# Driverless standing carrier for park visitors

**Who and why**
- Our exhibition park has long outdoor paths, and many visitors tire on them.
- The park's transport team wants a driverless cart on which people stand and ride at walking pace. It will build and maintain the carts itself, 12 a year.

**Riders**
- Three standing adults, 225 kg in all, who may crowd to one end.
- Step up: 210 mm at most.
- Something to lean on, and handholds 700 to 900 mm above the standing surface. They must be pleasant to bare hands in frost and hold a 500 N pull.

**Route**
- 5 km/h, in either direction.
- Ramps of 6°, and a start from rest against a 10 mm lip.
- Paving uneven by 20 mm from one side to the other, with all wheels on the ground, laden or empty.
- At least 50 mm of ground clearance.
- Gates 1,300 mm wide, passed at any steering angle.
- Turns round within 10 m between walls.
- Outdoors, in rain.

**Size, mass and energy**
- 2.8 m long at most, for the charging bay.
- 400 kg at most without riders, for the van's tail lift.
- 2.5 hours on a charge, at 500 W average.
- Charges from the park's chargers: 51.2 V nominal, 15 A.

**People around it**
- If it touches someone, it stops before anything rigid reaches them.
- An emergency stop to ISO 13850 at each end, within reach of people beside the cart.

**Cost and maker**
- €40,000 a cart, parts and labour.
- The park's metal workshop builds it, with a joiner on call. No shape may need tooling above €5,000, and two fitters assemble it.

---

## What the route asks

I budget 340 kg for the cart, so 565 kg laden. A 6° ramp then takes 565 × 9.81 × sin 6° = 579 N, and rolling at 2% adds 111 N: 690 N in all.

The step and the clearance leave 160 mm for the whole floor structure. That decides where the wheels go.

## Main choices

| Choice | Taken | Rejected | Why it loses |
|---|---|---|---|
| Wheels | 300 mm tyres in pods beyond the deck | under the deck | even a 200 mm tyre leaves 10 mm for travel and deck |
| Steering | one axle steers, the other drives | driven pair with castors | castors swing round at each reversal and push standing riders sideways |
| | | both axles steer | a second gearmotor and linkage, though one steered axle turns tightly enough |
| Steered axle | rocks on a pin | rigid | a stiff frame on four fixed wheels lifts one on uneven paving |
| Structure | steel tube frame, bonded skins | self-supporting sheet | see below |
| Sheet | aluminium | steel | about 28 litres of sheet would weigh 145 kg more: 485 kg |

The deck is 1,430 mm between two walls, with a pod outside each. The wheelbase is 1,905 mm. With all riders 600 mm towards one end, and the cart's own weight taken as shared evenly, the steered axle carries 3.4 kN and the driven one 3.5 kN.

## Driving and steering

**Drive.** Each rear wheel has a 750 W gearmotor, 64 N m rated and 128 N m peak.
- Two give 853 N continuously, against 690 N on the ramp.
- The lip asks most when riders crowd the steered end: 3,417 N × tan 21° = 1,312 N, against 1,707 N peak.
- 5 km/h is 88 rpm; the gearhead turns at 100.
- The wheel runs on two 6205 bearings in a housing of its own, so the gearhead carries no rider. The outer one takes 1,757 × 130.5/78 = 2.9 kN of its 14 kN dynamic rating.
- The 25 mm shaft sees 1,757 N × 52.5 mm, or 60 MPa in bending.

**Steering.** Turning a loaded tyre on the spot takes about 0.7 × 1,710 N × 34 mm = 41 N m. Through the linkage, both ask about 65 N m of the crank; the gearmotor is rated at 100. The crank turns 40° each way and the wheels 35° inside, 27° outside. The cart's outer corner then sweeps a circle of about 8.7 m.

**Beam.** The steered wheels hang on an 80 × 50 × 4 tube. At the pivot hole, 1,710 N × 475 mm gives 45 MPa.

## Four tyres on bad paving

The beam rocks ±3° against two rubber springs of 380 N/mm, 210 mm from the pivot. At 20 mm of unevenness one spring is pressed 7.4 mm and gives 592 N m, which moves about 620 N from one wheel to the other. An empty cart has about 830 N on each, so none lifts. Softer springs would follow better, but the deck would lean more under riders on one side.

## A frame that carries, an underside that opens

The axles stand outside the walls, so each wall passes a bending moment to the deck: at the steered end 1,710 N × 259 mm, or about 440 N m at each inner post. The underside must open for service. Without it, the wall is an open 2 mm skin with 38 × 3 edges, whose section modulus is about 2,700 mm³. Two posts' moment would put 330 MPa in aluminium that yields at 195.

So steel posts stand inside the 38 mm wall, with a gusset on each side of the inner ones. Post and gussets together see 72 MPa. The walls' and counters' outer aluminium clears the frame by 3 mm, and polyurethane beads fill the gap; they take up weld distortion and keep the two metals apart.

## Stopping before something hard arrives

Each bumper has 50 mm of travel ahead of every rigid part behind it. Two brakes of 4 N m, through 30:1, give 1,600 N at the tyres, or 2.8 m/s² laden. From 5 km/h that takes about 0.4 m, which no bumper of this depth can give. Two corner scanners at each end therefore allow full speed only while 1.5 m ahead is clear; otherwise the cart must slow at 1 m/s² to 0.2 m/s; the model still allows 0.3. From there, a touch costs 4 mm for the switch, 8 mm for brake delay and 7 mm of braking: 19 mm. From 0.3 m/s it would cost 32 mm on the level, but about 49 mm down a 6° ramp: too little to spare.

## Something to lean on

Steel handrails are cold in frost. I use maple slats, 27 mm square, glued in layers with two heights of ledge and four handholds. The posts of the outer handholds are drawn down from under the deck by M8 bolts into cross dowels, because end grain holds no screw well.

## Materials and processes at twelve a year

| Pieces | Material | Process | What it asks of the shape |
|---|---|---|---|
| Frame tubes | S235; posts S355 | sawn, welded, powder coated | straight lengths |
| Gussets, lugs, cradles, webs | S355 | laser; cradles folded | flat blanks, room for welds |
| Walls, counters, floors | aluminium 5052 | laser; curved ones rolled | bends in one direction only |
| Pod covers, bumpers | ABS | vacuum formed, routed | 1° draft; both bumpers share a tool |
| Shafts, knuckles, kingpins | C45 | turned, milled | paired bearing seats bored in one set-up |
| Wheel housings, free hubs | aluminium 6061 | turned | the same |
| Rest | maple; low ledge plywood | sawn, drilled; ledges routed, handhold bars turned | one slat section |

An injection mould for a pod cover would far exceed the tooling limit. Wheels, gearmotors, battery, sensors and controllers are bought.

## Battery, cables and rain

The battery holds 51.2 V × 40 Ah = 2,048 Wh. At 80% that is 3.3 hours; 30 Ah would fall just short of 2.5. It sits over the driven axle with the drive amplifier, which keeps heavy cables short. The steering motor's supply crosses under the deck on one side, signals and 24 V on the other. Only the steering leads cross the rocking joint, in a loop.

Shelf, rim and cover lap like roof tiles. Foam seals close the pod floors, which have drains.

## Building and opening it

1. Weld the frame; fit bumper guides, floors with electronics, and back skins.
2. Bolt up both cradles, the drives and the bench-built steering axle.
3. Lay the counters' beads, lower the welded aluminium ribbon over the frame and inject the other beads.
4. Fit deck, sensors, battery and rest.
5. Close the underside; fit wheels, bumpers and covers.

Four screws from below free a pod cover. Two fitters can manage the lifts onto the frame: the heaviest, the rest, is about 35 kg. The frame itself, about 108 kg, and the finished cart need a hoist.

## Check

None of the changes asked for below is in the model that follows; they hold up its release, and so do the questions to the buyer about bends, lips and gates.

| Target | Verdict |
|---|---|
| 225 kg, crowded to one end | met statically: posts 72 of 355 MPa, beam 45 of 235, kingpin lugs 97 of 355 (1,710 N × 60 mm on 1,056 mm³); weld fatigue and the tyres' load rating must still be checked |
| 5 km/h, both ways | met on straights: 88 of 100 rpm, sensors at both ends; missed in bends, where the cart must slow to as little as 3 km/h. Question to the buyer: is that fast enough there? |
| Step 210, clearance 50 | step met: 187 mm; clearance 64 mm (under the screw heads), less tyre sag: if that exceeds 14 mm laden, stiffer tyres are needed |
| Handholds 700 to 900, frost | met: 808 mm, wood |
| 500 N pull | to be tested: 404 N m at the rest's foot |
| 6° ramp | torque met: 690 of 853 N, brakes 1,600 N; with riders at the steered end and that end downhill it needs a grip of about 0.37, to be tested wet |
| 10 mm lip | torque met; needs a grip of 0.62 with riders at the steered end, to be tested wet, but likely missed: the 23 mm stop below already assumes no more than about 0.6, dry. Question to the buyer: can such lips be bevelled, or shall the steered wheels be driven too? |
| 20 mm unevenness | met empty: about 210 N stays on the lightest wheel of an empty cart, with its weight evenly shared; not shown with riders to one side: those wheel loads must be worked out, and the springs softened if one lifts |
| 1,300 mm gate | width met: about 1,145 mm over fully turned tyres; missed when rolling through at full lock, which sweeps about 4,350 − 2,800 = 1,550 mm: the buyer must say whether gates can be approached straight |
| 10 m turn, 2.8 m length | met: 8.7 m and 2.54 m |
| 400 kg | not shown: the drawn pieces come to about 365 kg (frame 108, sheet 76, axles and wheels 98, rest 35, battery 20, others 28), without the changes below; weigh them and redo the load sums |
| 2.5 hours; chargers | met: 3.3 hours; 15 A socket |
| Rain | to be tested |
| Stop on touch | met only straight ahead on dry, level ground, for people whom the scanners see: 19 of 50 mm from 0.2 m/s, or about 23 if riders crowd a leading steered end and the driven tyres slip. Missed for anyone lower than about 840 mm, who can be touched at 5 km/h; at the corners, outside the bumper's 706 mm; and down 6° with the steered end leading, where the driven tyres slip unless riders crowd the other end. Otherwise 4 + 9 + 16 = 29 mm down 6°, to be tested. The bumpers must span the turned tyres too, about 1,145 mm, which may lengthen the cart, and the steered wheels need brakes, with leads past the kingpins; whether the 5-inch rims have room for them must still be checked |
| Emergency stops | reach met: one at each end, on opposite sides, so each side of the cart has one; riders must reach round the wall. The black shelf behind each button needs a yellow field; conformity to ISO 13850 is then to be tested |
| €40,000; tooling | not costed; one steered axle, shared end parts and formed covers serve them, but parts, hours and forming tools must be priced before release |

Weak spots that have to change:
- The corner scanners carry no safety rating. They look out about 840 mm up, so they miss small children and low things. Before the cart runs among visitors it needs safety-rated scanners near the ground; a place where the wider bumpers don't block their view must still be found.
- A full brake stop is harsh for people standing. So at a stop button the motors slow the cart at 1 m/s², and the brakes close only after 1.5 s, when it stands: from 5 km/h that takes 1.4 s and 1 m, within the scanners' 1.5 m, if the driven tyres grip. Down 6° with riders at a leading steered end, 565 + 579 − 111 = 1,033 N needs a grip of about 0.6: to be tested wet, but likely missed, and the cart then slides further. This rate must still be tried with standing riders. At a touch, at a fault or when the power fails, the spring brakes close at once; how they can come on gradually in the last two cases must still be worked out.
- With two riders well off centre, I estimate that a rear tyre lifts at about 0.2 g sideways; this needs a test. Full lock at 5 km/h would take 0.06 g and a 6° side slope 0.10, so the computer must slow the cart in bends, to 3 km/h at full lock: 0.02 + 0.10 = 0.12 g. The test must show whether that is slow enough.

design.py (build123d, millimetres) builds the pieces and their assembly, and ends with product, the parts list, where each made piece names the folder of its shop programs. Its other words: bodies: what moves as one, the first standing still; joins: how the copies of a body hold; joints: a tree, each at 0 in the pose drawn; stops: copies that meet at the end of a range; loops: pins that close a linkage; rolls: how it runs on the floor; springs: their two ends; order: each copy with the way it comes from, and how far; show: about six seconds of the product at work; along: threaded on before the wire is fixed; bends: pressed aside as the other moves; carries: the load of its use; yearly: how many are made in a year; spec: the ratings, loads, sizes and flows of such a product; drives: what moves each axis; tools: tool points with their payload; harnesses: wires and cables with their ends, holds and runs, cut to length. Part 1 of 4:

FILE: design.py
"""Driverless standing carrier: a metal ribbon on a steel frame, two sensor pods, a slatted rest.

End A (+x) steers, end B (-x) drives. In a pod, x runs outward from the back of its wall.
"""
import math

from build123d import *


# ---------------------------------------------------------------- ribbon
WIDTH = 1080
GAP = 1430                     # between the walls
RIBBON = 38
POD_L = 460
TOP_Z = 950
LOW_Z = 65
BEND_R = 85
PLAN_R = 195
SKIN = 2
BAND = 3
EDGE_BREAK = 0.3               # chamfer on the cut sheet edges that a hand meets; it is drawn on bands and shelves only
BOND = 3                       # the ribbon clears the frame by this all round; polyurethane beads fill it
BEAD_W = 20
BEAD_L = {"wall": 600, "counter": 250, "sill": 1300}
REVEAL = 1                     # inner skins lie this far behind the bands
BAND_JOINT = 235               # where the counter band meets the edge band
HALF = WIDTH / 2
POD_X = GAP / 2 + RIBBON
SLOT_R = BEND_R - RIBBON
SHOULDER_Z = TOP_Z - BEND_R
BUTTON_D = 22
BUTTON_HOLE = 22.3             # IEC 60947-5-1, also for the stop buttons
BUTTON_Z = (675, 616)
DRAINS = [(x, 155) for x in (-650, -400, 0, 400, 650)]
DRAIN_D = 8
BELLY_TOP = 392                # level with the floor seals' tops: it walls off the wheel spaces
BELLY_NOTCH = (78, 312)        # round a pod bearer: width, z of its foot
BELLY_HALF = HALF - BAND - 0.5

# ---------------------------------------------------------------- frame
RAIL = (60, 80, 2)             # tubes: width, height, wall
CROSS_TUBE = (35, 35, 2)
ARM_TUBE = (60, 30, 2)
POST = (30, 60, 3)
SIDE_POST = (30, 60, 2)
DECK_TUBE = (30, 30, 1.6)
POD_TUBE = (60, 60, 3)
LIGHT_TUBE = (25, 25, 1.6)
RIB = 6
RIB_LEG = 60
GUSSET_X = (-190, 110)         # along the rail and along the bearer
RAIL_Y = 250
OUTER_RAIL_Y = HALF - BAND - BOND - RAIL[0] / 2
SIDE_POST_Y = OUTER_RAIL_Y - RIB
RAIL_L = GAP + 2 * (SKIN + BOND)
CROSS_Z = LOW_Z + REVEAL + SKIN
RAIL_Z = CROSS_Z + CROSS_TUBE[1]
RAIL_TOP = RAIL_Z + RAIL[1]
WALL_FOOT = RAIL_TOP + 1.5
CROSS_L = WIDTH - 2 * (BAND + BOND)
CROSS_X = (-606, -202, 202, 606)
BELLY_SCREW_Y = (-440, 0, 440)
BELLY_SCREW_Z = 335
DECK_BEARER_L = 2 * RAIL_Y - RAIL[0]
DECK_BEARER_X = (-540, -324, -108, 108, 324, 540)
END_BEARER_L = DECK_BEARER_L - 2 * RIB
END_BEARER_X = 695
ANCHOR = (35, OUTER_RAIL_Y - RAIL_Y - RAIL[0], 8)
ANCHOR_Y = (OUTER_RAIL_Y + RAIL_Y) / 2
POST_BACK = -REVEAL - SKIN
POST_X = POST_BACK - POST[0] / 2
POST_Z = 122                   # middle of its mitred foot, whose tip lies 7 under the rail
POST_MITRE = 60
POST_L = SHOULDER_Z - POST_Z
BACK_SCREW_Z = 820
LINING_SCREW_X = 280
ARM_TOP = TOP_Z - SKIN - BOND
ARM_L, SIDE_ARM_L = 380, 270
COUNTER_BEARER_X = (170, 330)
FRAME_END = 346
BEARER_Z = 320
BEARER_L = FRAME_END - POST_BACK
FLOOR_Z = BEARER_Z + POD_TUBE[1]
FLOOR_ARM_X = (165, 325)
FLOOR_ARM_Y = RAIL_Y + POD_TUBE[0] / 2
FLOOR_ARM_L = 200
FLOOR_SCREW_X = (26, 320)
FLOOR_SCREW_Y = 462
PAD = (40, 40, 20)
PAD_X = (125, 290)
SHELF_RAIL_TOP = 787
SHELF_RAIL_L, NOSE_RAIL_L = 1056, 760
SHELF_ARM_L = 352
SHELF_RAIL_X = (POST_BACK + LIGHT_TUBE[0] / 2, POST_BACK + 1.5 * LIGHT_TUBE[0] + SHELF_ARM_L)
SHELF_STUD_Y = (-360, -120, 120, 360)
SHELF_STUDS = [(x, y) for x in SHELF_RAIL_X for y in SHELF_STUD_Y]
STUD_HOLE = 8
NOSE = 6

# ---------------------------------------------------------------- deck
DECK = 3
DECK_L = GAP - 2
TREAD = 1
TREAD_BORDER = 16
STRIP_W = 37
STRIP_PITCH = 117
REST_ANGLE = 45
DECK_Z = RAIL_TOP + DECK + TREAD
SILL_Z = LOW_Z + RIBBON + 1
SILL_TOP = DECK_Z - TREAD - 0.5

# ---------------------------------------------------------------- pods
RIM_Z = SHELF_RAIL_TOP + BAND
RIM_W = 56
RIM_LAP = 14                   # under the shelf: rain runs from shelf to rim to cover, each lapping the next
RIM_START = 0.3
SHELF = 4
SHELF_START = 2
SHELF_Z = RIM_Z
SHELF_TOP = SHELF_Z + SHELF
STUD_L = 40
STUD_WASHER = (5.3, 15, 2)     # DIN 7349
SLOT_SEAL = 10                 # fillet of sealant behind the shelf
BACK_SKIN_Z = SHELF_RAIL_TOP + 1
BACK_SKIN_TOP = ARM_TOP - ARM_TUBE[1]
COVER = 3
COVER_Z = 323
COVER_LAP = 10                 # behind the rim band
COVER_H = RIM_Z - RIBBON + COVER_LAP - COVER_Z
COVER_R = 39
COVER_INSET = BAND + 0.5
COVER_START = 1
DRAFT = 1                      # of the shells, which are formed in hollow tools
BOSS_D = 37
BOSS_EDGE_R = 8
BOSSES = [(428, -210), (428, 210)]  # each has a drain hole
COVER_SCREWS = [(398, -375), (398, 375), (36, -390), (36, 390)]  # free from below, between bumper and tyres
COVER_HOLE = 7
COVER_OPENING = (380, 518, 140)  # its underside is open to this x and y; corner radius
COVER_EAR = (60, 370)
FLOOR = 4
FLOOR_TOP = FLOOR_Z + FLOOR
FLOOR_START, FLOOR_INSET = 4, 18
FLOOR_SEAL = (7, 12, 6, 8)     # L profile: its bead, which cover and belly squeeze from 7 to 5, and its glued tail
FLOOR_DRAINS = [(22, -495), (22, 495), (415, -300), (415, 300)]  # the cover's lip shelters them from the tyres' spray
COVER_SEAL = (25, 6, 16)       # its foot, which the cover's upright edge squeezes from 6 to 4, and the lip that laps inside
COVER_SEAL_L = COVER_Z + COVER_H - BELLY_TOP
POST_SEAL = (12, 420)          # sealant between side post and edge band, from belly to back skin: depth, length
COVER_POST_L = FLOOR_Z - COVER_Z - COVER
TRIM_Z = 464

# ---------------------------------------------------------------- bumpers
BUMPER_TRAVEL = 50
BUMPER_LEAD = 4                # pushed home, its face still leads the bands by this
BUMPER_X = POD_L + BUMPER_LEAD + BUMPER_TRAVEL
BUMPER_HALF = 353
BUMPER_WALL = 4
PAINT = 0.04                   # under the screw heads
BUMPER_Z = 155
BUMPER_H = 154
BUMPER_PLAN_R = 156
BUMPER_EDGE_R = 24
FRONT_BUMPER_L = 175           # pushed in, its tails clear the knuckles by 4 at any lock and rock
REAR_BUMPER_L = 235            # pushed in, its tails clear the bearing housings by 11
BUMPER_NOTCH = (107, 295)      # its top is open behind this depth, to this y
BUMPER_MID = 230
BUMPER_SCREWS = [(y, z) for y in (-168, 168) for z in (-44, 44)]
BUMPER_PLATE = (368, 104, 8)   # plate, guides, springs and stops
BUMPER_PLATE_X = BUMPER_X - BUMPER_WALL - BUMPER_PLATE[2]
FEELER = (60, 116, 5)          # it hangs from bumper B, a full stroke ahead of the brakes' release knobs
FEELER_Z = 88
FEELER_SCREWS = [(-18, -39), (18, -39)]  # from the middle of the bumper plate
GUIDE_Y = 130
GUIDE_Z = 205
GUIDE_D = 20
GUIDE_BEARING = (32, 80, 42, 8, 43)  # LMK20L ball bush, so that a corner hit doesn't jam: diameter, length, flange, its thickness, bolt circle
GUIDE_HOLE = GUIDE_BEARING[0] + 1    # the bushes are set to the rods before their screws are tightened
STOP_RING = (20.2, 28, 6)
FLAG = (40, 30, 4)             # from the rod to the switch, width, thickness
FLAG_X = FRAME_END - GUIDE_BEARING[3] - STOP_RING[2]
GUIDE_L = BUMPER_PLATE_X - FLAG_X
SPRING = (40, 2.5, 200)        # outside, wire, free length
SPRING_X = FRAME_END + NOSE
SPRING_L = BUMPER_PLATE_X - SPRING_X
BUMPER_STOP_L = SPRING_L - BUMPER_TRAVEL
BUMPER_STOP_AT = (150, 45)     # from the middle of the guides
BUMPER_SWITCH = (26, 46, 12)   # at rest it sees the flag, 2 away
BUMPER_SWITCH_Y = GUIDE_Y + FLAG[0]
BUMPER_SWITCH_SCREWS = [(-7, 25), (7, 25)]

# ---------------------------------------------------------------- wheels
TYRE_D = 300                   # 3.50-5
TYRE_W = 96
TYRE_BLOCKS = 30
TYRE_HOOK = (14, 6)            # each groove's inner end turns along the tread: length, width
TYRE_RIB = (226, 3, 0.8)       # ring on each sidewall: diameter, width, height
AXLE_Z = TYRE_D / 2
TRACK = 950
HUB_Y = 485                    # the face that the rim bears on
RIM_D = 155                    # 5-inch split rim
BEAD_D = 127
RIM_DISC = 6
WHEEL_PCD = 92
HUB_D = 112                    # hubs
SPIGOT = (58, 10)
CAP_BORE = 45
NUT_SEAT = -3                  # of the axle nut's washer, from the hub face
BEARING = (25, 52, 15)         # 6205
ABUTMENT = 31
PRESS_SEAT, SLIP_SEAT = 25.01, 24.98  # k6 and g7, ground
CIRCLIP = (55, 2.15)           # groove for DIN 472 52 x 2
KEY = (8, 36, 7)               # DIN 6885 A 8 x 7 x 36
KEY_SEAT = 4
KEYWAY_TO = 15.8
AXLE_THREAD = 12
THREAD_L = 25
AXLE_WASHER = (12.5, 32, 4)
THREAD_RELIEF = (9.4, 4)

# ---------------------------------------------------------------- drive axle
DRIVE_X = 158
CRADLE = 6
CRADLE_R = 8
CRADLE_HOLE = 14
CRADLE_TOP = BEARER_Z - PAD[2]
CRADLE_UNDER = CRADLE_TOP - CRADLE
WASHER_12 = (13, 24, 2.5)
DRIVE_CRADLE_X = (60, 317)
CHEEK_Y = 335
CHEEK_Z = 80
DRIVE_WINDOW = (190, 200, 420, 20)  # middle x, length, width, radius
CRADLE_TOOL_HOLES = [(190, -295), (190, 295)]  # M6 screws hold the cradle by these while its edges are broken
WEB = 4
WEB_X = (67, 306)
WEB_WINDOW = (420, 122, 179)   # for the bumper's rods and the brakes' release handles: width, height, z
WEB_TOOL_HOLES = [(-270, -105), (270, -105)]  # M6 screws hold a web by these while its edges are broken
HOUSING_PILOT = (64, 5)
PILOT_HOLE = HOUSING_PILOT[0] + 0.3
HOUSING_FLANGE = (120, 12)
HOUSING_D = 72
HOUSING_L = 110
HOUSING_PCD = 98
DRIVE_BEARINGS = (2, 80)       # from the cheek
SEAL = (38, 50, 7)             # DIN 3760
GEARHEAD = (190, 120, 80)
MOTOR_OFFSET = 78
MOTOR_D, BRAKE_D, ENCODER_D = 90, 84, 56
MOTOR_L, BRAKE_L, ENCODER_L = 130, 45, 25
RELEASE_AT = (50, 15)          # of a brake's release yoke: from its axis, from its foot
RELEASE_DIP = 12
RELEASE_HANDLE = (12, 140, 32)  # diameter, length, knob
SHAFT_START = -80              # from the cheek
SHAFT_KEYS = (-48, 120)
SHAFT_END = HUB_Y + NUT_SEAT - CHEEK_Y - 2
SHAFT_SEATS = [(SLIP_SEAT, SHAFT_START, 0), (PRESS_SEAT, 0, DRIVE_BEARINGS[0] + BEARING[2]),
               (PRESS_SEAT, DRIVE_BEARINGS[1], DRIVE_BEARINGS[1] + BEARING[2]), (SLIP_SEAT, DRIVE_BEARINGS[1] + BEARING[2], SHAFT_END)]
HUB_FOOT = CHEEK_Y + DRIVE_BEARINGS[1] + BEARING[2] - HUB_Y
HUB_NECK = 18

# ---------------------------------------------------------------- steering axle
STEER_X = 241
STEER_CRADLE_X = (90, 320)
STEER_CRADLE_HALF = 285
STEER_WINDOW = (235, 120, 176, 20)
PIVOT_Z = 148
STEER_CHEEK = (106, 28)        # half its width, and its depth under the pivot
CHEEK_TOOL_HOLES = [(-160, -40), (160, -40)]  # M6 studs with spacers hold the cradle by these while its edges are broken
STEER_WEB_Y = 94               # two webs and four ribs box the cheeks in against a kerb's blow: 27 MPa for each kN
STEER_WEB_ARCH = (150, 238, 25)  # over beam, crank and tie rod: width, z of its crown, radius
CHEEK_RIB = (22, 25)           # depth, and its middle from the pivot
PIVOT_D = 20
PIVOT_PIN_D = 19.97            # f7, ground
PIVOT_BORE = 20.06             # closes to H8 as the bush is pressed in
PIVOT_TUBE = (42, 24)
PIVOT_TUBE_HOLE = 42.2
PIVOT_BUSH = (25, 3.5)         # length, flange
PIVOT_X = sum(STEER_CRADLE_X) / 2
PIVOT_TUBE_L = STEER_CRADLE_X[1] - STEER_CRADLE_X[0] - 2 * CRADLE - 8
PIVOT_PIN_L = 238
PIVOT_NECK_HOLE = 12.2
PIVOT_FLATS = (17, 8)          # across, long
PIN_WASHER = (13, 35, 5)       # DIN 6340
ROCK = 3
BEAM = (80, 50, 4)
BEAM_Z = 113
BEAM_TOP = BEAM_Z + BEAM[0]
BEAM_L = 650
ROCK_SPRING = (75, 55, 3)      # diameter, free height, preload; the pair gives 600 N m a degree, and half that once one lifts, at 0.8 degrees
ROCK_SPRING_Y = 210
SPRING_POST = (40, 40, 3)
SPRING_SEAT = (80, 6)
SPRING_POST_L = CRADLE_UNDER - ROCK_SPRING[1] + ROCK_SPRING[2] - SPRING_SEAT[1] - BEAM_TOP
ROCK_STOP_Y = 140
ROCK_STOP_L = 93.2
KINGPIN_Y = 385
KINGPIN_HEAD = (28, 22, 6)     # diameter, across flats, height
TAPER = (20, 47, 15.25)        # 30204, ISO 355
CONE_W, CUP_W = 14, 12
TAPER_SEAT = TAPER[1] - 0.04   # R7
CAGE_RELIEF = (40, 2)          # behind each cup, DIN 5418: diameter, depth
LUG = (135, 44, 12)
SHIM = (20, 28, 0.5)           # DIN 988, picked to preload the bearings and to fill the fork
KINGPIN_SEAL = (26, 34, 4)
COLLAR_HOLE = KINGPIN_SEAL[1]
KNUCKLE = (88, 64, 66)         # diameter, length, across flats
KNUCKLE_BORE_L = 60
KNUCKLE_THREAD = 15
KNUCKLE_SCREWS = [(x, y) for x in (-24, 24) for y in (-22, 22)]
KINGPIN_SPACER_L = KNUCKLE_BORE_L - 2 * TAPER[2] - SHIM[2]
COLLAR = (KINGPIN_SEAL[0], (BEAM[0] - KINGPIN_SPACER_L - 2 * CONE_W - 3 * SHIM[2]) / 2)  # the stack fills the fork
FREE_BEARINGS = (-51, -18)     # from the hub face
STUB_SEAT = (SLIP_SEAT, HUB_Y - KINGPIN_Y + FREE_BEARINGS[0], HUB_Y - KINGPIN_Y + NUT_SEAT - 2)
FREE_HUB_L = 58                # it clears the steering arm by 6
HUB_SEAT = BEARING[1] - 0.045  # R7: the outer rings turn with the hub, and must stay tight in warm aluminium
ARM_R = 110
ARM_T = 8
ARM_HALF = 36
ARM_Z = AXLE_Z + KNUCKLE[2] / 2
ROD_END = (28, 14, 43)         # ISO 12240-4 K, M10: eye, ball width, reach
BALL_BOLT_HOLE = 10.1
WASHER_10 = 2
ROD_Z = ARM_Z + ARM_T + WASHER_10 + ROD_END[1] / 2
CRANK_R = 90
CRANK_SPREAD = 24
CRANK_T = 20
CRANK_HALF = 40
CRANK_HUB_R = 22
CRANK_HUB_L = 32               # its 30 long key bears 89 MPa at the rated torque
CRANK_SHOULDER = 32            # of the gearhead's shaft: the end screw draws the hub against it
CRANK_SCREW = (10, 20)         # into the shaft's centre hole, DIN 332 D, with thread lock
CRANK_SCREW_HEAD = (32, 27, 5)  # diameter, across flats, height
MAGNET = (6, 3, 1)             # diameter, height, depth of its seat
CRANK_CORNER = (16, 6)         # its middle behind the shaft, radius
CRANK_Z = ROD_Z + ROD_END[1] / 2 + WASHER_10
STEER = 40
STEER_STOP = STEER + 2
LOCK = (-27.1, 35.0)           # what the linkage gives the outer and the inner wheel
ROD_SPAN = math.hypot(ARM_R - CRANK_R, KINGPIN_Y - CRANK_SPREAD)
TIE_ROD_L = 310
TIE_ROD_THREAD = 30
BRACKET = 10
BRACKET_W = 140
BRACKET_Z = (173, 246)
BRACKET_HALF = 52
STEER_PILOT = 60
STEER_SHAFT_TIP = CRANK_Z + 1 - BRACKET_Z[1]
STEER_SCREWS = [(x, y) for x in (-34, 6) for y in (-59, 59)]
STEER_GEARHEAD_W, STEER_GEARHEAD_L = 96, 80
STEER_MOTOR_D, STEER_MOTOR_L = 90, 40
_stop = Vector(-CRANK_CORNER[0], CRANK_CORNER[1] - CRANK_HALF).rotate(Axis.Z, STEER_STOP)
STOP_TIP, STOP_Y = round(_stop.X + CRANK_CORNER[1], 1), round(-_stop.Y, 1)
ANGLE_SCREW_Y = 19
MAGNET_Z = CRANK_Z - CRANK_SCREW_HEAD[2] + MAGNET[2] - MAGNET[1]
ANGLE_SENSOR_H = 7             # it ends 2 under the magnet

# ---------------------------------------------------------------- sensors and electrics: x in the pod, y as in the product
LIDAR_AT = (210, 482)
LIDAR = (50, 35, 62, 70)       # side; heights of base, window and cap
LIDAR_GROOVES = (3, 7, 11, 15)  # between the ribs of its base
LIDAR_PAD = 54
LIDAR_SCREWS = [(-20, -20), (20, 20)]
MAPPER_AT = (311, 0)
MAPPER = (103, 17, 55, 72)     # diameter; heights of base, window and lid
MAPPER_SCREWS = [(0, -38), (0, 38)]
CAMERA_AT = (335, 110)
CAMERA_SCREWS = [(0, -19), (0, 19)]
LEAD_HOLE = 24
OUTLET_D = 12
STOP_AT = (93, 450)
METER_AT = (90, -345)
METER = (74, 36, 75)
METER_SCREWS = [(-24, 0), (24, 0)]
CHARGE_AT = (42, -438)
CHARGE_BOX = (40, 52, 32)
CHARGE_SCREWS = [(0, -19), (0, 19)]
BOARD = (130, 84, 1.6)
BOARD_AT = (115, 350)
BOARD_HOLES = [(x, y) for x in (-60, 60) for y in (-37, 37)]
STANDOFF_D, STANDOFF_L = 4.2, 12
SWITCH_AT = (280, 350)
SWITCH = (60, 88, 30)
SOUNDER_AT = (190, 150)
SOUNDER = (44, 44, 26)
SOUND_HOLE = 20                # the sounder's sealed face speaks through the shelf, into the slot
COMPUTER_AT = (200, 385)
COMPUTER = (170, 110, 55)
STEER_AMP_AT = (200, -385)
STEER_AMP = (120, 75, 35)
IMU_AT = (130, 120)
IMU = (40, 36, 20)
ANTENNA_AT = (395, 320)
DRIVE_AMP_AT = (175, -385)
DRIVE_AMP = (220, 130, 50)
SAFETY_AT = (365, -130)
SAFETY = (90, 130, 45)
CONVERTER_AT = (365, 50)
CONVERTER = (70, 110, 35)
BATTERY_X = 140
BATTERY = (200, 400, 230)
TRAY = 3
TRAY_LIP = 30
TRAY_PLAY = 0.5
BATTERY_PAD = (46, 360, 6)     # foam, squeezed to 4
STRAP_H = BATTERY[2] + 4
STRAP_W = 50
STRAP_FOOT = 64
STRAP_SCREW_X = (-13, 13)
STRAP_SCREWS = [(x, y) for x in STRAP_SCREW_X for y in (RAIL_Y, -RAIL_Y)]
STRAP_HALF = BATTERY[1] / 2 + TRAY_PLAY + TRAY
TRAY_HALF = (BATTERY[0] / 2 + TRAY_PLAY + TRAY, RAIL_Y + 15)
ROW_Y = -395                   # fuse, isolator and contactors hang in a row under shelf B; the isolator's knob stands in the slot
ROW_X = (304, 252, 200, 148)
ROW_UNIT = (46, 44, 50)
KNOB_D = 30
POLE = 13
LINK_PITCH = ROW_X[0] - ROW_X[1] - 2 * POLE
BUSBAR = (16, 2)
FLANGE = (12, 2)               # of the bought boxes: reach, thickness
MOTOR_GROMMETS = [(262, 95), (262, -95)]
STEER_GROMMET = (STEER_X, -180)
BUMPER_GROMMET = (334, BUMPER_SWITCH_Y)
GROMMET = (25, 14.6)           # hole, bore
MIDDLE_GROMMET = (25, 9.6)
SMALL_GROMMET = (12, 4.5)
TIE_MOUNT = (19, 5)
RING_LUG = 1.2
LANES = {"power": -400, "link": 345, "network": 400}  # y of the cables under the deck

# ---------------------------------------------------------------- wooden rest: x and y in layers of one slat, before it is turned
SLAT = 27
SLAT_R = 4
REST_TOP = 1010
SLAT_L = REST_TOP - DECK_Z
LEDGE = 34
NOSE_R = 26
LOW_LEDGE_Z = 746 - DECK_Z
HIGH_LEDGE_Z = 883 - DECK_Z
NOTCH_PLAY = 0.1
FOOT_H = 30
DOWEL_D = 10
DOWEL_L = 50
DOWEL_IN_LEDGE = 18
TENON_D = 16
LOOP_Z = SLAT_L - 15
LEDGE_BEARER = 25              # layers long
FRONT_ROW, ARM_ROW = -7, -27
CENTRE_SLATS = [(k, -k) for k in range(-15, 16, 2)]
FRONT_SLATS = [(k, FRONT_ROW) for k in (-15, -11, -9, -7, -5, -3, -1, 1)]
ARM_SLAT = (5, ARM_ROW)
LOOPS = [(-15, FRONT_ROW), ARM_SLAT]
LOOP_POSTS, ARM_POSTS = ([(k + d, j) for d in (-2, 2)] for k, j in LOOPS)
POST_BOLT = (8, 90)
POST_BORE = 82
CROSS_DOWEL = (12, 25)
CROSS_DOWEL_Z = 68
WASHER_8 = (8.4, 16, 1.6)
POST_SCREW = (5, 50, 3.5)      # it draws the post against bearer or ledge: diameter, length, pilot
POST_SCREW_Z = (HIGH_LEDGE_Z - LEDGE / 2, HIGH_LEDGE_Z + LEDGE / 2)
PILOT_L = POST_SCREW[1] - SLAT + 1
REST_BOLTS = [(-14, -4), (4, -22), (4, -26), (6, -22), (6, -26)]  # over tread strips; four hold the foot of each arm
REST_HOLE = 10
REST_WASHER = (8.4, 24, 2)     # ISO 7093

CLEAR = {3: 3.4, 4: 4.5, 5: 5.5, 6: 6.6, 8: 9, 10: 11, 12: 13}
PITCH = {3: 0.5, 4: 0.7, 5: 0.8, 6: 1, 8: 1.25, 10: 1.5, 12: 1.75}
RIVET_NUT = (6, 10)            # M4: hole, length
LOOSE_4 = 5.5                  # M4 into the welded frame
COUNTERSINK = {6: 13.5, 8: 18}  # ISO 10642
SIDES = (1, -1)
UP = (Align.CENTER, Align.CENTER, Align.MIN)
DOWN = (Align.CENTER, Align.CENTER, Align.MAX)
CUT = Mode.SUBTRACT


# ================================================================ features
def span(x0, x1, y0, y1, radius=0, mode=Mode.ADD):
    """A rectangle between its edges, in the open sketch."""
    with Locations(((x0 + x1) / 2, (y0 + y1) / 2)):
        if radius:
            RectangleRounded(abs(x1 - x0), abs(y1 - y0), radius, mode=mode)
        else:
            Rectangle(abs(x1 - x0), abs(y1 - y0), mode=mode)


def pierce(points, d):
    """Round holes in the open sketch."""
    with Locations(*points):
        Circle(d / 2, mode=CUT)


def drill(points, way, d, depth):
    """Holes into the open part, from points on its skin."""
    with Locations(*[Plane(origin=p, z_dir=way) for p in points]):
        Cylinder(d / 2, depth, align=UP, mode=CUT)


def tap(points, way, d, depth):
    """Blind threads, drilled three pitches deeper."""
    drill(points, way, d, depth)
    drill(points, way, round(d - PITCH[d], 1), depth + 3 * PITCH[d])


def corners(sketch, *points):
    return [v for v in sketch.vertices() if any(math.dist((v.X, v.Y), p) < 0.01 for p in points)]


def bolt_circle(d, count, start=0):
    return [(d / 2 * math.cos(a), d / 2 * math.sin(a)) for a in (math.radians(start + 360 * k / count) for k in range(count))]


def about(at, points):
    return [(at[0] + x, at[1] + y) for x, y in points]


def half_section(*points):
    """The outline of a turned piece from (diameter, z) pairs."""
    with BuildSketch(Plane.XZ) as section:
        Polygon(*[(d / 2, z) for d, z in points], align=None)
    return section.sketch


def turned(*points):
    with BuildPart() as piece:
        revolve(half_section(*points), Axis.Z)
    return piece.part


def ring(bore, d, length, edge=0):
    with BuildPart() as piece:
        with BuildSketch():
            Circle(d / 2)
            Circle(bore / 2, mode=CUT)
        extrude(amount=length)
        if edge:
            chamfer(piece.edges().filter_by(GeomType.CIRCLE), edge)
    return piece.part


def tube_radius(size):
    return 1.5 * size[2]


def tube_section(plane, size):
    w, h, wall = size
    with BuildSketch(plane) as section:
        RectangleRounded(w, h, tube_radius(size))
        RectangleRounded(w - 2 * wall, h - 2 * wall, tube_radius(size) - wall, mode=CUT)
    return section.sketch


def tube(plane, size, length):
    with BuildPart() as piece:
        extrude(tube_section(plane, size), amount=length)
    return piece.part


def nose_plan(start, end, half, radius, inset=0, z=0):
    """A plan with two round corners at its outer end."""
    with BuildSketch(Plane.XY.offset(z)) as plan:
        span(start, end - inset, inset - half, half - inset)
        fillet(plan.vertices().group_by(Axis.X)[-1], radius - inset)
    return plan.sketch


def pod_plan(start, inset, z=0):
    return nose_plan(start, POD_L, HALF, PLAN_R, inset, z)


def angle_section(plane, x, z, leg_x, leg_z, t, radius):
    """Sheet with one bend: its outer corner at x, z, the legs signed, radius inside."""
    tx, tz = math.copysign(t, leg_x), math.copysign(t, leg_z)
    with BuildSketch(plane) as section:
        span(x, x + leg_x, z, z + tz)
        span(x, x + tx, z, z + leg_z)
        fillet(corners(section, (x + tx, z + tz)), radius)
        fillet(corners(section, (x, z)), radius + t)
    return section.sketch


def channel_section(plane, x0, x1, z, leg, t, radius):
    """Sheet with two bends: its back at z from x0 to x1, the legs signed."""
    tz = math.copysign(t, leg)
    with BuildSketch(plane) as section:
        span(x0, x1, z, z + leg)
        span(x0 + t, x1 - t, z + tz, z + leg, mode=CUT)
        fillet(corners(section, (x0 + t, z + tz), (x1 - t, z + tz)), radius)
        fillet(corners(section, (x0, z), (x1, z)), radius + t)
    return section.sketch


def threaded_end(shoulder):
    """Outline points of an M12 end with its relief, from the shoulder to the axis."""
    (neck, relief), tip = THREAD_RELIEF, shoulder + THREAD_L
    return [(neck, shoulder), (neck, shoulder + relief), (AXLE_THREAD, shoulder + relief),
            (AXLE_THREAD, tip - 1.5), (AXLE_THREAD - 3, tip), (0, tip)]


def flange_holes(size, across=False):
    """The two screw holes of a bought box."""
    return [(0, s * (size[1] + FLANGE[0]) / 2) if across else (s * (size[0] + FLANGE[0]) / 2, 0) for s in SIDES]


def in_pod(end, points):
    """Pod B is turned half round, so y changes its sign there."""
    return [(x, end * y) for x, y in points]


# ================================================================ frame, MIG welded
def make_deck_rail():
    return tube(Plane.YZ.offset(-RAIL_L / 2), RAIL, RAIL_L)


def cross_tube(size, length):
    return tube(Plane.ZX.offset(-length / 2), size, length)


def make_cross_member():
    _, h, wall = CROSS_TUBE
    with BuildPart() as member:
        extrude(tube_section(Plane.ZX, CROSS_TUBE), amount=CROSS_L / 2, both=True)
        drill([(0, y, -h / 2) for y in BELLY_SCREW_Y], (0, 0, 1), RIVET_NUT[0], wall)
    return member.part


def make_deck_bearer():
    """Also the bearers between the counter arms."""
    return cross_tube(DECK_TUBE, DECK_BEARER_L)


def make_end_bearer():
    return cross_tube(DECK_TUBE, END_BEARER_L)


def rest_point(layers):
    """Where a place on the rest lies on the deck."""
    return (Vector(*layers) * SLAT).rotate(Axis.Z, REST_ANGLE)


def anchor_x(bolts):
    return round(sum(rest_point(b).X for b in bolts) / len(bolts))


def anchor(bolts, posts=()):
    """It spans two rails under the rest: tapped for its bolts, and drilled for those of its posts."""
    places = [*bolts, *posts]
    holes = [(round(rest_point(b).X - anchor_x(places), 2), round(rest_point(b).Y + ANCHOR_Y, 2)) for b in places]
    with BuildPart() as plate:
        with BuildSketch():
            Rectangle(ANCHOR[0] + 2 * round(max(x for x, _ in holes)), ANCHOR[1])
            for place, hole in zip(places, holes):
                pierce([hole], REST_HOLE if place in posts else 8)
        extrude(amount=ANCHOR[2])
    return plate.part


def make_anchor_plate():
    return anchor(REST_BOLTS[:1])


def make_arm_anchor_plate():
    return anchor(REST_BOLTS[1:], ARM_POSTS)


def upright(size, screws):
    d = size[0]
    rise = d * math.tan(math.radians(POST_MITRE))
    with BuildPart() as post:
        extrude(tube_section(Plane.XY.offset(-rise), size), amount=POST_L + rise)
        with BuildSketch(Plane.XZ):  # the mitre clears the belly's bend
            Polygon((-d, -rise), (d, -rise), (d, rise), align=None)
        extrude(amount=size[1], both=True, mode=CUT)
        drill([(d / 2, 0, z - POST_Z) for z in screws], (-1, 0, 0), RIVET_NUT[0], size[2])
    return post.part


def make_wall_post():
    return upright(POST, [BACK_SCREW_Z])


def make_side_post():
    return upright(SIDE_POST, [BACK_SCREW_Z, BELLY_SCREW_Z])


def make_frame_gusset():
    """One on each side of a wall post ties rail, post and bearer together; drawn in the pod's x and z."""
    (tail, nose), inner, outer = GUSSET_X, POST_BACK - POST[0] + 1, POST_BACK - 1
    foot, knee, chin, top = RAIL_Z + 6, RAIL_TOP - ANCHOR[2] - 5, BEARER_Z + 6, FLOOR_Z - 6
    with BuildPart() as gusset:
        with BuildSketch() as outline:
            Polygon((tail, foot), (outer, foot), (outer, chin), (nose, chin), (nose, top), (inner, top), (inner, knee), (tail, knee), align=None)
            fillet(corners(outline, (outer, foot)), 45)
            fillet(corners(outline, (tail, foot), (tail, knee), (nose, chin), (nose, top), (inner, top)), 22)
            fillet(corners(outline, (outer, chin), (inner, knee)), 12)
        extrude(amount=RIB)
    return gusset.part


def counter_arm(length):
    with BuildPart() as arm:
        extrude(tube_section(Plane.YZ, ARM_TUBE), amount=length)
        drill([(LINING_SCREW_X - SLOT_R, 0, -ARM_TUBE[1] / 2)], (0, 0, 1), RIVET_NUT[0], ARM_TUBE[2])
    return arm.part


def make_counter_arm():
    return counter_arm(ARM_L)


def make_side_arm():
    return counter_arm(SIDE_ARM_L)


def make_corner_rib():
    outer, depth = BEND_R - SKIN - BOND - 1, POST[0] - 2
    with BuildPart() as rib:
        extrude(angle_section(Plane.XY, -outer, outer, outer + RIB_LEG, -outer - RIB_LEG, depth, outer - depth), amount=RIB)
    return rib.part


def make_pod_bearer():
    screws = [*FLOOR_SCREW_X, *(BATTERY_X + x for x in STRAP_SCREW_X)]
    with BuildPart() as bearer:
        extrude(tube_section(Plane.YZ, POD_TUBE), amount=BEARER_L)
        drill([(x - POST_BACK, 0, POD_TUBE[1] / 2) for x in screws], (0, 0, -1), RIVET_NUT[0], POD_TUBE[2])
        drill([(x - POST_BACK, 0, -POD_TUBE[1] / 2) for x in PAD_X], (0, 0, 1), CRADLE_HOLE, POD_TUBE[2])
    return bearer.part


def make_floor_arm():
    with BuildPart() as arm:
        extrude(tube_section(Plane.YZ, LIGHT_TUBE), amount=FLOOR_ARM_L)
        drill([(FLOOR_SCREW_Y - FLOOR_ARM_Y, 0, LIGHT_TUBE[1] / 2)], (0, 0, -1), RIVET_NUT[0], LIGHT_TUBE[2])
    return arm.part


def make_cradle_pad():
    with BuildPart() as pad:
        Box(*PAD, align=UP)
        drill([(0, 0, 0)], (0, 0, 1), 12, PAD[2])
    return pad.part


def make_shelf_arm():
    return tube(Plane.YZ, LIGHT_TUBE, SHELF_ARM_L)


def stud_rail(length):
    with BuildPart() as rail:
        extrude(tube_section(Plane.ZX, LIGHT_TUBE), amount=length / 2, both=True)
        drill([(0, y, LIGHT_TUBE[1] / 2) for y in SHELF_STUD_Y], (0, 0, -1), STUD_HOLE, LIGHT_TUBE[1])
    return rail.part


def make_shelf_rail():
    return stud_rail(SHELF_RAIL_L)


def make_nose_rail():
    return stud_rail(NOSE_RAIL_L)


def guide_screws():
    return bolt_circle(GUIDE_BEARING[4], 4, 45)


def make_nose_plate():
    """Closes the bearers and guides the bumper; its origin lies between the guides."""
    half, neck, top, under = FLOOR_ARM_Y + 5, BUMPER_SWITCH_Y + 20, FLOOR_Z - GUIDE_Z, BEARER_Z - 3 - GUIDE_Z
    with BuildPart() as plate:
        with BuildSketch() as outline:
            span(-half, half, under, top)
            span(-neck, neck, -30, top)
            fillet(outline.vertices(), 4)
            span(-90, 90, 0, under, 15, CUT)
            for s in SIDES:
                pierce([(s * GUIDE_Y, 0)], GUIDE_HOLE)
                pierce(about((s * GUIDE_Y, 0), guide_screws()), 5)
                pierce([(s * BUMPER_STOP_AT[0], BUMPER_STOP_AT[1])], 8)
                pierce(about((s * BUMPER_SWITCH_Y, 0), BUMPER_SWITCH_SCREWS), 4)
        extrude(amount=NOSE)
    return plate.part


# ================================================================ ribbon, TIG welded and ground flush
def wall_skin(buttons):
    """Wall and counter; its origin lies on the counter, over the back of the wall."""
    drop = TOP_Z - WALL_FOOT
    with BuildPart() as skin:
        extrude(angle_section(Plane.XZ, -RIBBON, 0, RIBBON + POD_L, -drop, SKIN, BEND_R - SKIN), amount=HALF, both=True)
        extrude(pod_plan(-2 * RIBBON, BAND), amount=-drop, mode=Mode.INTERSECT)
        if buttons:
            drill([(-RIBBON, 0, z - TOP_Z) for z in BUTTON_Z], (1, 0, 0), BUTTON_HOLE, SKIN)
    return skin.part


def make_front_wall_skin():
    return wall_skin(False)


def make_rear_wall_skin():
    return wall_skin(True)


def long_edges(band, width):
    """Those of its lower and of its upper face, without the ends."""
    return [[e for e in f.edges() if e.length > width + 1] for f in band.faces().filter_by(Plane.XY).sort_by(Axis.Z)]


def make_edge_band():
    """Its back lies on z = 0; the edge that is welded to the wall skins stays square."""
    wall, end, top = GAP / 2, POD_X + BAND_JOINT, TOP_Z - LOW_Z
    with BuildPart() as band:
        with BuildSketch() as outline:
            span(-POD_X, POD_X, 0, RIBBON)
            for s in SIDES:
                span(s * wall, s * POD_X, 0, top)
                span(s * wall, s * end, top - RIBBON, top)
            fillet(corners(outline, *[p for s in SIDES for p in ((s * wall, RIBBON), (s * POD_X, top - RIBBON))]), SLOT_R)
            fillet(corners(outline, *[p for s in SIDES for p in ((s * POD_X, 0), (s * wall, top))]), BEND_R)
        extrude(amount=BAND)
        back, face = long_edges(band, RIBBON)
        free = [e for e in back if e.center().Y < RIBBON - 1 or (abs(e.center().X) > POD_X - 1 and e.center().Y < top - RIBBON + 1)]
        chamfer([*face, *free], EDGE_BREAK)
    return band.part


def end_band(start, inset=0):
    """The upper inner edge, which is welded or lies against the cover, stays square."""
    half, end = HALF - inset, POD_L - inset
    with BuildPart() as band:
        extrude(channel_section(Plane.YX, -half, half, end, start - end, BAND, PLAN_R - inset - BAND), amount=RIBBON, dir=(0, 0, 1))
        lower, upper = long_edges(band, BAND)
        inside = pod_plan(start, inset + BAND / 2, RIBBON).face()
        chamfer([*lower, *(e for e in upper if not inside.is_inside(e.center()))], EDGE_BREAK)
    return band.part


def make_counter_band():
    return end_band(BAND_JOINT)


def make_rim_band():
    return end_band(RIM_START)


def trim_inset():
    return round(cover_inset(TRIM_Z + RIBBON - COVER_Z) - BAND - 0.1, 1)


def make_trim_strip():
    return end_band(RIM_START, trim_inset())


def post_lines():
    return [s * y for y in (RAIL_Y, SIDE_POST_Y) for s in SIDES]


def make_back_skin():
    """Lines the sensor slot; its origin lies on its top."""
    drop = BACK_SKIN_Z - BACK_SKIN_TOP
    with BuildPart() as skin:
        extrude(angle_section(Plane.XZ, POST_BACK, 0, POD_L, drop, SKIN, SLOT_R + REVEAL), amount=HALF, both=True)
        extrude(pod_plan(-RIBBON, HALF - BELLY_HALF), amount=drop, mode=Mode.INTERSECT)
        drill([(POST_BACK, y, BACK_SCREW_Z - BACK_SKIN_TOP) for y in post_lines()], (1, 0, 0), LOOSE_4, SKIN)
        drill([(LINING_SCREW_X, y, 0) for y in post_lines()], (0, 0, -1), LOOSE_4, SKIN)
    return skin.part


def make_belly_skin():
    end, leg = POD_X - REVEAL, BELLY_TOP - LOW_Z - REVEAL
    with BuildPart() as skin:
        extrude(channel_section(Plane.XZ, -end, end, 0, leg, SKIN, BEND_R - REVEAL - SKIN), amount=BELLY_HALF, both=True)
        with BuildSketch(Plane.XY.offset(BELLY_NOTCH[1] - LOW_Z - REVEAL)):
            with Locations(*[(0, s * RAIL_Y) for s in SIDES]):
                Rectangle(2 * POD_X, BELLY_NOTCH[0])
        extrude(amount=leg, mode=CUT)
        drill([(-end, s * SIDE_POST_Y, BELLY_SCREW_Z - LOW_Z - REVEAL) for s in SIDES], (1, 0, 0), LOOSE_4, 2 * end)
        drill([(x, y, 0) for x in CROSS_X for y in BELLY_SCREW_Y], (0, 0, 1), LOOSE_4, SKIN)
        drill([(x, y, 0) for x, y in DRAINS], (0, 0, 1), DRAIN_D, SKIN)
    return skin.part


def bead(kind):
    """Polyurethane adhesive, as it cures between frame and skin."""
    with BuildPart() as bond:
        Box(BEAD_L[kind], BEAD_W, BOND, align=UP)
    return bond.part


def make_band_bond():
    """It plugs the end of a cross member and holds the edge band."""
    w, h, wall = CROSS_TUBE
    with BuildPart() as bond:
        with BuildSketch():
            RectangleRounded(w, h, tube_radius(CROSS_TUBE))
        extrude(amount=BOND)
        with BuildSketch():
            RectangleRounded(w - 2 * wall, h - 2 * wall, tube_radius(CROSS_TUBE) - wall)
        extrude(amount=-8)
    return bond.part


def make_slot_seal():
    """Its origin lies in the corner between rim and back skin."""
    with BuildPart() as seal:
        with BuildSketch(Plane.XZ):
            Polygon((0, 0), (SLOT_SEAL, 0), (0, SLOT_SEAL), align=None)
        extrude(amount=BELLY_HALF, both=True)
        extrude(pod_plan(REVEAL + SHELF_START, RIM_W), amount=SHELF, mode=CUT)
    return seal.part


def make_post_seal():
    """Its origin lies on the side post's axis."""
    (depth, length), (w, h, _) = POST_SEAL, SIDE_POST
    with BuildPart() as seal:
        with BuildSketch():
            span(w / 2 - depth, w / 2, h / 2 - tube_radius(SIDE_POST), HALF - BAND - SIDE_POST_Y)
            RectangleRounded(w, h, tube_radius(SIDE_POST), mode=CUT)
        extrude(amount=length / 2, both=True)
    return seal.part


# ================================================================ deck
def rest_bolt_points():
    return [(s * rest_point(b).X, s * rest_point(b).Y) for s in SIDES for b in REST_BOLTS + ARM_POSTS]


def make_deck_plate():
    with BuildPart() as plate:
        with BuildSketch():
            RectangleRounded(DECK_L, WIDTH - 2 * BAND - 0.6, 2)
            pierce(rest_bolt_points(), REST_HOLE)
        extrude(amount=DECK)
    return plate.part


def make_tread_grid():
    """Non-slip strips in one piece with their border."""
    with BuildPart() as grid:
        with BuildSketch(mode=Mode.PRIVATE) as windows:
            with Locations(Rot(0, 0, REST_ANGLE)):
                with GridLocations(1, STRIP_PITCH, 1, 14):
                    Rectangle(2 * GAP, STRIP_PITCH - STRIP_W)
                with Locations(*[Vector(*ARM_SLAT) * s * SLAT for s in SIDES]):  # pads under the feet of the rest's arms
                    Rectangle(5 * SLAT, SLAT, mode=CUT)
            Rectangle(DECK_L - 2 * TREAD_BORDER, WIDTH - 2 * TREAD_BORDER, mode=Mode.INTERSECT)
            fillet(windows.vertices(), 1)
        with BuildSketch():
            RectangleRounded(DECK_L, WIDTH, 2)
            add(windows.sketch, mode=CUT)
            pierce(rest_bolt_points(), REST_HOLE)
        extrude(amount=TREAD)
    return grid.part


def make_sill_panel():
    with BuildPart() as sill:
        with BuildSketch() as outline:
            span(-DECK_L / 2, DECK_L / 2, 0, SILL_TOP - SILL_Z)
            fillet(outline.vertices().group_by(Axis.Y)[0], SLOT_R - 0.5)
        extrude(amount=BAND)
    return sill.part


# ================================================================ pods
def lidar_places():
    return [(LIDAR_AT[0], s * LIDAR_AT[1]) for s in SIDES]


def lidar_holes():
    for at in lidar_places():
        pierce([at], LEAD_HOLE)
        pierce(about(at, LIDAR_SCREWS), CLEAR[3] + 0.4)


def lidar_pads():
    with Locations(*lidar_places()):
        RectangleRounded(LIDAR_PAD, LIDAR_PAD, 4)
    lidar_holes()


def make_rim_top():
    """A frame that lies on the shelf rails, under the shelf."""
    start = POST_BACK + LIGHT_TUBE[0]
    with BuildPart() as rim:
        with BuildSketch():
            add(pod_plan(RIM_START, BAND))
            add(nose_plan(start, start + SHELF_ARM_L, HALF - RIM_W - RIM_LAP, PLAN_R - RIM_W - 2 * RIM_LAP), mode=CUT)
            lidar_pads()
            pierce(SHELF_STUDS, CLEAR[5])
        extrude(amount=BAND)
    return rim.part


def shelf_units(end):
    """What is screwed to the top of a shelf, besides the corner lidars: place and screws."""
    return [(MAPPER_AT, MAPPER_SCREWS), (CAMERA_AT, CAMERA_SCREWS)] + [(METER_AT, METER_SCREWS), (CHARGE_AT, CHARGE_SCREWS)] * (end < 0)


def row_screws():
    return [p for x in ROW_X for p in about((x, ROW_Y), flange_holes(ROW_UNIT, True))]


def hanging_screws():
    """Of the network switch and the sounder, under each shelf."""
    return about(SWITCH_AT, flange_holes(SWITCH, True)) + about(SOUNDER_AT, flange_holes(SOUNDER))


def sensor_shelf(end):
    with BuildPart() as shelf:
        with BuildSketch():
            add(pod_plan(SHELF_START, RIM_W))
            lidar_pads()
            pierce(SHELF_STUDS, 5)
            for at, screws in shelf_units(end):
                pierce(in_pod(end, [at]), LEAD_HOLE)
                pierce(in_pod(end, about(at, screws)), CLEAR[4])
            pierce([(STOP_AT[0], -STOP_AT[1])], BUTTON_HOLE)
            pierce(in_pod(end, about(BOARD_AT, BOARD_HOLES)), STANDOFF_D)
            pierce(in_pod(end, hanging_screws()), 3)
            pierce(in_pod(end, [SOUNDER_AT]), SOUND_HOLE)
            if end < 0:
                pierce(in_pod(end, row_screws()), 4)
                pierce(in_pod(end, [(ROW_X[1], ROW_Y)]), KNOB_D + 0.6)
        extrude(amount=SHELF)
        chamfer([e for f in shelf.faces().filter_by(Plane.XY) for e in f.outer_wire().edges()], EDGE_BREAK)
    return shelf.part


def make_front_shelf():
    return sensor_shelf(1)


def make_rear_shelf():
    return sensor_shelf(-1)


def unit_screws(end):
    """Where the electrical units are screwed to a pod's floor."""
    if end > 0:
        return [p for at, size in ((COMPUTER_AT, COMPUTER), (STEER_AMP_AT, STEER_AMP), (IMU_AT, IMU)) for p in about(at, flange_holes(size))]
    return (about(DRIVE_AMP_AT, flange_holes(DRIVE_AMP)) + about(SAFETY_AT, flange_holes(SAFETY, True))
            + about(CONVERTER_AT, flange_holes(CONVERTER, True)))


def floor_screws():
    return [(x, s * y) for xs, y in ((FLOOR_SCREW_X, RAIL_Y), (FLOOR_ARM_X, FLOOR_SCREW_Y)) for s in SIDES for x in xs]


def pod_floor(end):
    with BuildPart() as floor:
        with BuildSketch():
            add(pod_plan(FLOOR_START, FLOOR_INSET))
            pierce(floor_screws(), LOOSE_4)
            pierce(COVER_SCREWS, CLEAR[5])
            pierce(FLOOR_DRAINS, DRAIN_D)
            pierce(in_pod(end, unit_screws(end)), 4)
            pierce(in_pod(end, [BUMPER_GROMMET]), SMALL_GROMMET[0])
            if end > 0:
                pierce([STEER_GROMMET], MIDDLE_GROMMET[0])
                pierce([ANTENNA_AT], CLEAR[6])
            else:
                pierce(in_pod(end, MOTOR_GROMMETS), GROMMET[0])
                pierce(about((BATTERY_X, 0), STRAP_SCREWS), LOOSE_4)
        extrude(amount=FLOOR)
    return floor.part


def make_front_floor():
    return pod_floor(1)


def make_rear_floor():
    return pod_floor(-1)

def make_floor_seal():
    """At its free size; the bead lies round the floor's edge and the tail on its top."""
    width, height, tail, t = FLOOR_SEAL
    plan = lambda inset, z: pod_plan(FLOOR_START + inset, FLOOR_INSET + inset, z)
    with BuildPart() as seal:
        extrude(plan(-width, -FLOOR), amount=height)
        extrude(plan(0, -FLOOR), amount=height, mode=CUT)
        extrude(plan(0, 0), amount=t)
        extrude(plan(tail, 0), amount=t, mode=CUT)
    return seal.part


def cover_inset(z):
    return COVER_INSET + (COVER_H - z) * math.tan(math.radians(DRAFT))


def make_cover_seal():
    """At its free size; its origin lies at the edge band. The foot is wide enough for the cover's draft, and the lip lies inside it."""
    width, t, lip = COVER_SEAL
    inside = round(BAND - cover_inset(BELLY_TOP - COVER_Z) - COVER)
    with BuildPart() as seal:
        with BuildSketch() as section:
            span(0, t, -width, 0)
            span(0, lip, inside - t, inside)
            chamfer(corners(section, (lip, inside)), 4)
        extrude(amount=COVER_SEAL_L / 2, both=True)
    return seal.part


def cover_body(wall, start, top):
    """The pod's shape, less a wall; whole, it is the hollow of the forming tool."""
    with BuildPart() as body:
        loft([pod_plan(start, cover_inset(z) + wall, z) for z in (wall, top)], ruled=True)
        fillet([e for e in body.edges().group_by(Axis.Z)[0] if e.center().X > start + 1], COVER_R - wall)
        with BuildPart(mode=Mode.PRIVATE) as boss:
            Cone(BOSS_D / 2 - wall, BOSS_D / 2 - wall + 1.5, COVER_R, rotation=(0, 0, 180), align=UP)
            fillet(boss.edges().sort_by(Axis.Z)[0], BOSS_EDGE_R - wall)
        with Locations(*[(x, y, wall) for x, y in BOSSES]):
            add(boss.part)
        if wall:  # the sheet rounds off over the rim of a boss's hollow
            fillet(body.edges(Select.NEW), 2 * wall)
    return body.part


def cover_opening():
    (x, y, radius), (ear_x, ear_y) = COVER_OPENING, COVER_EAR
    with BuildSketch() as opening:
        span(ear_x, x, -y, y)
        span(-30, x, -ear_y, ear_y)
        fillet(corners(opening, (x, y), (x, -y)), radius)
        fillet(corners(opening, *[(ear_x, s * v) for s in SIDES for v in (y, ear_y)]), 12)
    return opening.sketch


def make_pod_cover():
    with BuildPart() as cover:
        add(cover_body(0, COVER_START, COVER_H))
        add(cover_body(COVER, -10, COVER_H + 10), mode=CUT)
        extrude(cover_opening(), amount=COVER_R, mode=CUT)
        drill([(x, y, 0) for x, y in COVER_SCREWS + BOSSES], (0, 0, 1), COVER_HOLE, COVER)
    return cover.part


# ================================================================ bumpers
def bumper_body(wall, length, foot):
    """Its origin lies at the foot of its face."""
    lean = math.tan(math.radians(DRAFT))
    with BuildPart() as body:
        loft([nose_plan(-length, 0, BUMPER_HALF, BUMPER_PLAN_R, wall + z * lean, z) for z in (foot, BUMPER_H - wall)], ruled=True)
        fillet([e for e in body.edges().group_by(Axis.Z)[-1] if e.center().X > 1 - length], BUMPER_EDGE_R - wall)
    return body.part


def bumper_notch(length):
    return nose_plan(-length - 30, -BUMPER_NOTCH[0], BUMPER_NOTCH[1], 12, z=BUMPER_H)


BUMPER_SEAT = Pos(BUMPER_X, 0, BUMPER_Z) * Rot(0, DRAFT, 0)  # stands its drafted face upright
BUMPER_FACE = Plane.YZ.rotated((0, -DRAFT, 0))


def bumper_shell(length):
    with BuildPart() as shell:
        add(bumper_body(0, length, 0))
        add(bumper_body(BUMPER_WALL, length + 10, -10), mode=CUT)
        extrude(bumper_notch(length), amount=-BUMPER_EDGE_R, mode=CUT)
        with BuildSketch(BUMPER_FACE):
            with Locations(*about((0, BUMPER_MID - BUMPER_Z), BUMPER_SCREWS)):
                Circle(COVER_HOLE / 2)
        extrude(amount=2 * BUMPER_WALL, both=True, mode=CUT)
    return shell.part


def make_front_bumper():
    return bumper_shell(FRONT_BUMPER_L)


def make_rear_bumper():
    return bumper_shell(REAR_BUMPER_L)


def guide_rod_places():
    return [(s * GUIDE_Y, GUIDE_Z - BUMPER_MID) for s in SIDES]


def make_bumper_plate():
    """The same at both ends; only B carries the kerb feeler."""
    with BuildPart() as plate:
        with BuildSketch():
            RectangleRounded(*BUMPER_PLATE[:2], 6)
            RectangleRounded(190, 50, 12, mode=CUT)
            pierce(BUMPER_SCREWS, 5)
            pierce(FEELER_SCREWS, 6)
        extrude(amount=BUMPER_PLATE[2])
        with Locations(*[(x, y, BUMPER_PLATE[2]) for x, y in guide_rod_places()]):
            CounterSinkHole(CLEAR[8] / 2, COUNTERSINK[8] / 2, counter_sink_angle=90)
    return plate.part


def make_kerb_feeler():
    """A kerb that passes under the shell pushes the bumper in by it; its origin lies behind the middle of the bumper plate."""
    (width, length, t), foot = FEELER, FEELER_Z - BUMPER_MID
    with BuildPart() as feeler:
        with BuildSketch():
            span(-width / 2, width / 2, foot, foot + length, 8)
            pierce(FEELER_SCREWS, CLEAR[6])
        extrude(amount=t)
    return feeler.part


def make_switch_flag():
    """On the tail of a guide rod: it holds the bumper against its springs, and leaves the switch at a hit."""
    reach, width, t = FLAG
    with BuildPart() as flag:
        with BuildSketch():
            with Locations((reach / 2, 0)):
                SlotCenterToCenter(reach, width)
            pierce([(0, 0)], CLEAR[8])
        extrude(amount=t)
    return flag.part


def flanged_bush(bore, d, length, flange_d, flange):
    """The flange stands on z = 0; the body is a quarter of a per cent tight in its seat."""
    d *= 1.0025
    return turned((bore + 1, -length), (d - 1, -length), (d, 0.5 - length), (d, 0), (flange_d, 0), (flange_d, flange),
                  (bore + 1, flange), (bore, flange - 0.5), (bore, 0.5 - length))


def make_bumper_spring():
    return ring(SPRING[0] - 2 * SPRING[1], SPRING[0], SPRING_L)


# ================================================================ drive axle
def cradle_bolts():
    return [(x, s * RAIL_Y) for x in PAD_X for s in SIDES]


def window(size):
    with BuildSketch() as opening:
        with Locations((size[0], 0)):
            RectangleRounded(*size[1:])
    return opening.sketch


def make_drive_cradle():
    """Its origin lies on its top."""
    x0, x1 = DRIVE_CRADLE_X
    axle = (DRIVE_X, AXLE_Z - CRADLE_TOP)
    with BuildPart() as cradle:
        extrude(channel_section(Plane.YZ.offset(x0), -CHEEK_Y, CHEEK_Y, 0, CHEEK_Z - CRADLE_TOP, CRADLE, CRADLE_R), amount=x1 - x0)
        extrude(window(DRIVE_WINDOW), amount=-CRADLE, mode=CUT)
        drill([(x, y, 0) for x, y in CRADLE_TOOL_HOLES], (0, 0, -1), CLEAR[6], CRADLE)
        drill([(x, y, 0) for x, y in cradle_bolts()], (0, 0, -1), CRADLE_HOLE, CRADLE)
        with BuildSketch(Plane.XZ):
            with Locations(axle):
                Circle(PILOT_HOLE / 2)
                with PolarLocations(HOUSING_PCD / 2, 4, 45):
                    Circle(CLEAR[10] / 2)
        extrude(amount=CHEEK_Y, both=True, mode=CUT)
    return cradle.part


def make_cradle_web():
    half, depth = CHEEK_Y - CRADLE, CRADLE_UNDER - CHEEK_Z - 4
    with BuildPart() as web:
        with BuildSketch() as outline:
            span(-half, half, -depth, 0)
            chamfer(outline.vertices().group_by(Axis.Y)[-1], 12)
            with Locations((0, WEB_WINDOW[2] - CRADLE_UNDER)):
                RectangleRounded(*WEB_WINDOW[:2], 15, mode=CUT)
            pierce(WEB_TOOL_HOLES, CLEAR[6])
        extrude(amount=WEB)
    return web.part


def make_bearing_housing():
    """z runs outward from the cheek."""
    (pilot_d, pilot), (flange_d, flange), seat = HOUSING_PILOT, HOUSING_FLANGE, BEARING[1]
    clip, shoulder, seal = DRIVE_BEARINGS[0] - 0.2, DRIVE_BEARINGS[1] + BEARING[2], HOUSING_L - SEAL[2]
    with BuildPart() as housing:
        revolve(half_section(
            (seat + 1.6, -pilot), (pilot_d - 1.6, -pilot), (pilot_d, 0.8 - pilot), (pilot_d, 0), (flange_d, 0), (flange_d, flange),
            (HOUSING_D, flange), (HOUSING_D, HOUSING_L - 1), (HOUSING_D - 2, HOUSING_L), (SEAL[1] + 1.6, HOUSING_L),
            (SEAL[1], HOUSING_L - 0.8), (SEAL[1], seal), (seat - 7, seal), (seat - 7, shoulder), (seat, shoulder), (seat, clip),
            (CIRCLIP[0], clip), (CIRCLIP[0], clip - CIRCLIP[1]), (seat, clip - CIRCLIP[1]), (seat, 0.8 - pilot)), Axis.Z)
        drill([(x, y, 0) for x, y in bolt_circle(HOUSING_PCD, 4, 45)], (0, 0, 1), CLEAR[10], flange)
    return housing.part


def key_seat(z):
    with BuildSketch(Plane.YZ.offset(BEARING[0] / 2 - KEY_SEAT)) as seat:
        with Locations((0, z)):
            SlotOverall(KEY[1], KEY[0], rotation=90)
    return seat.sketch
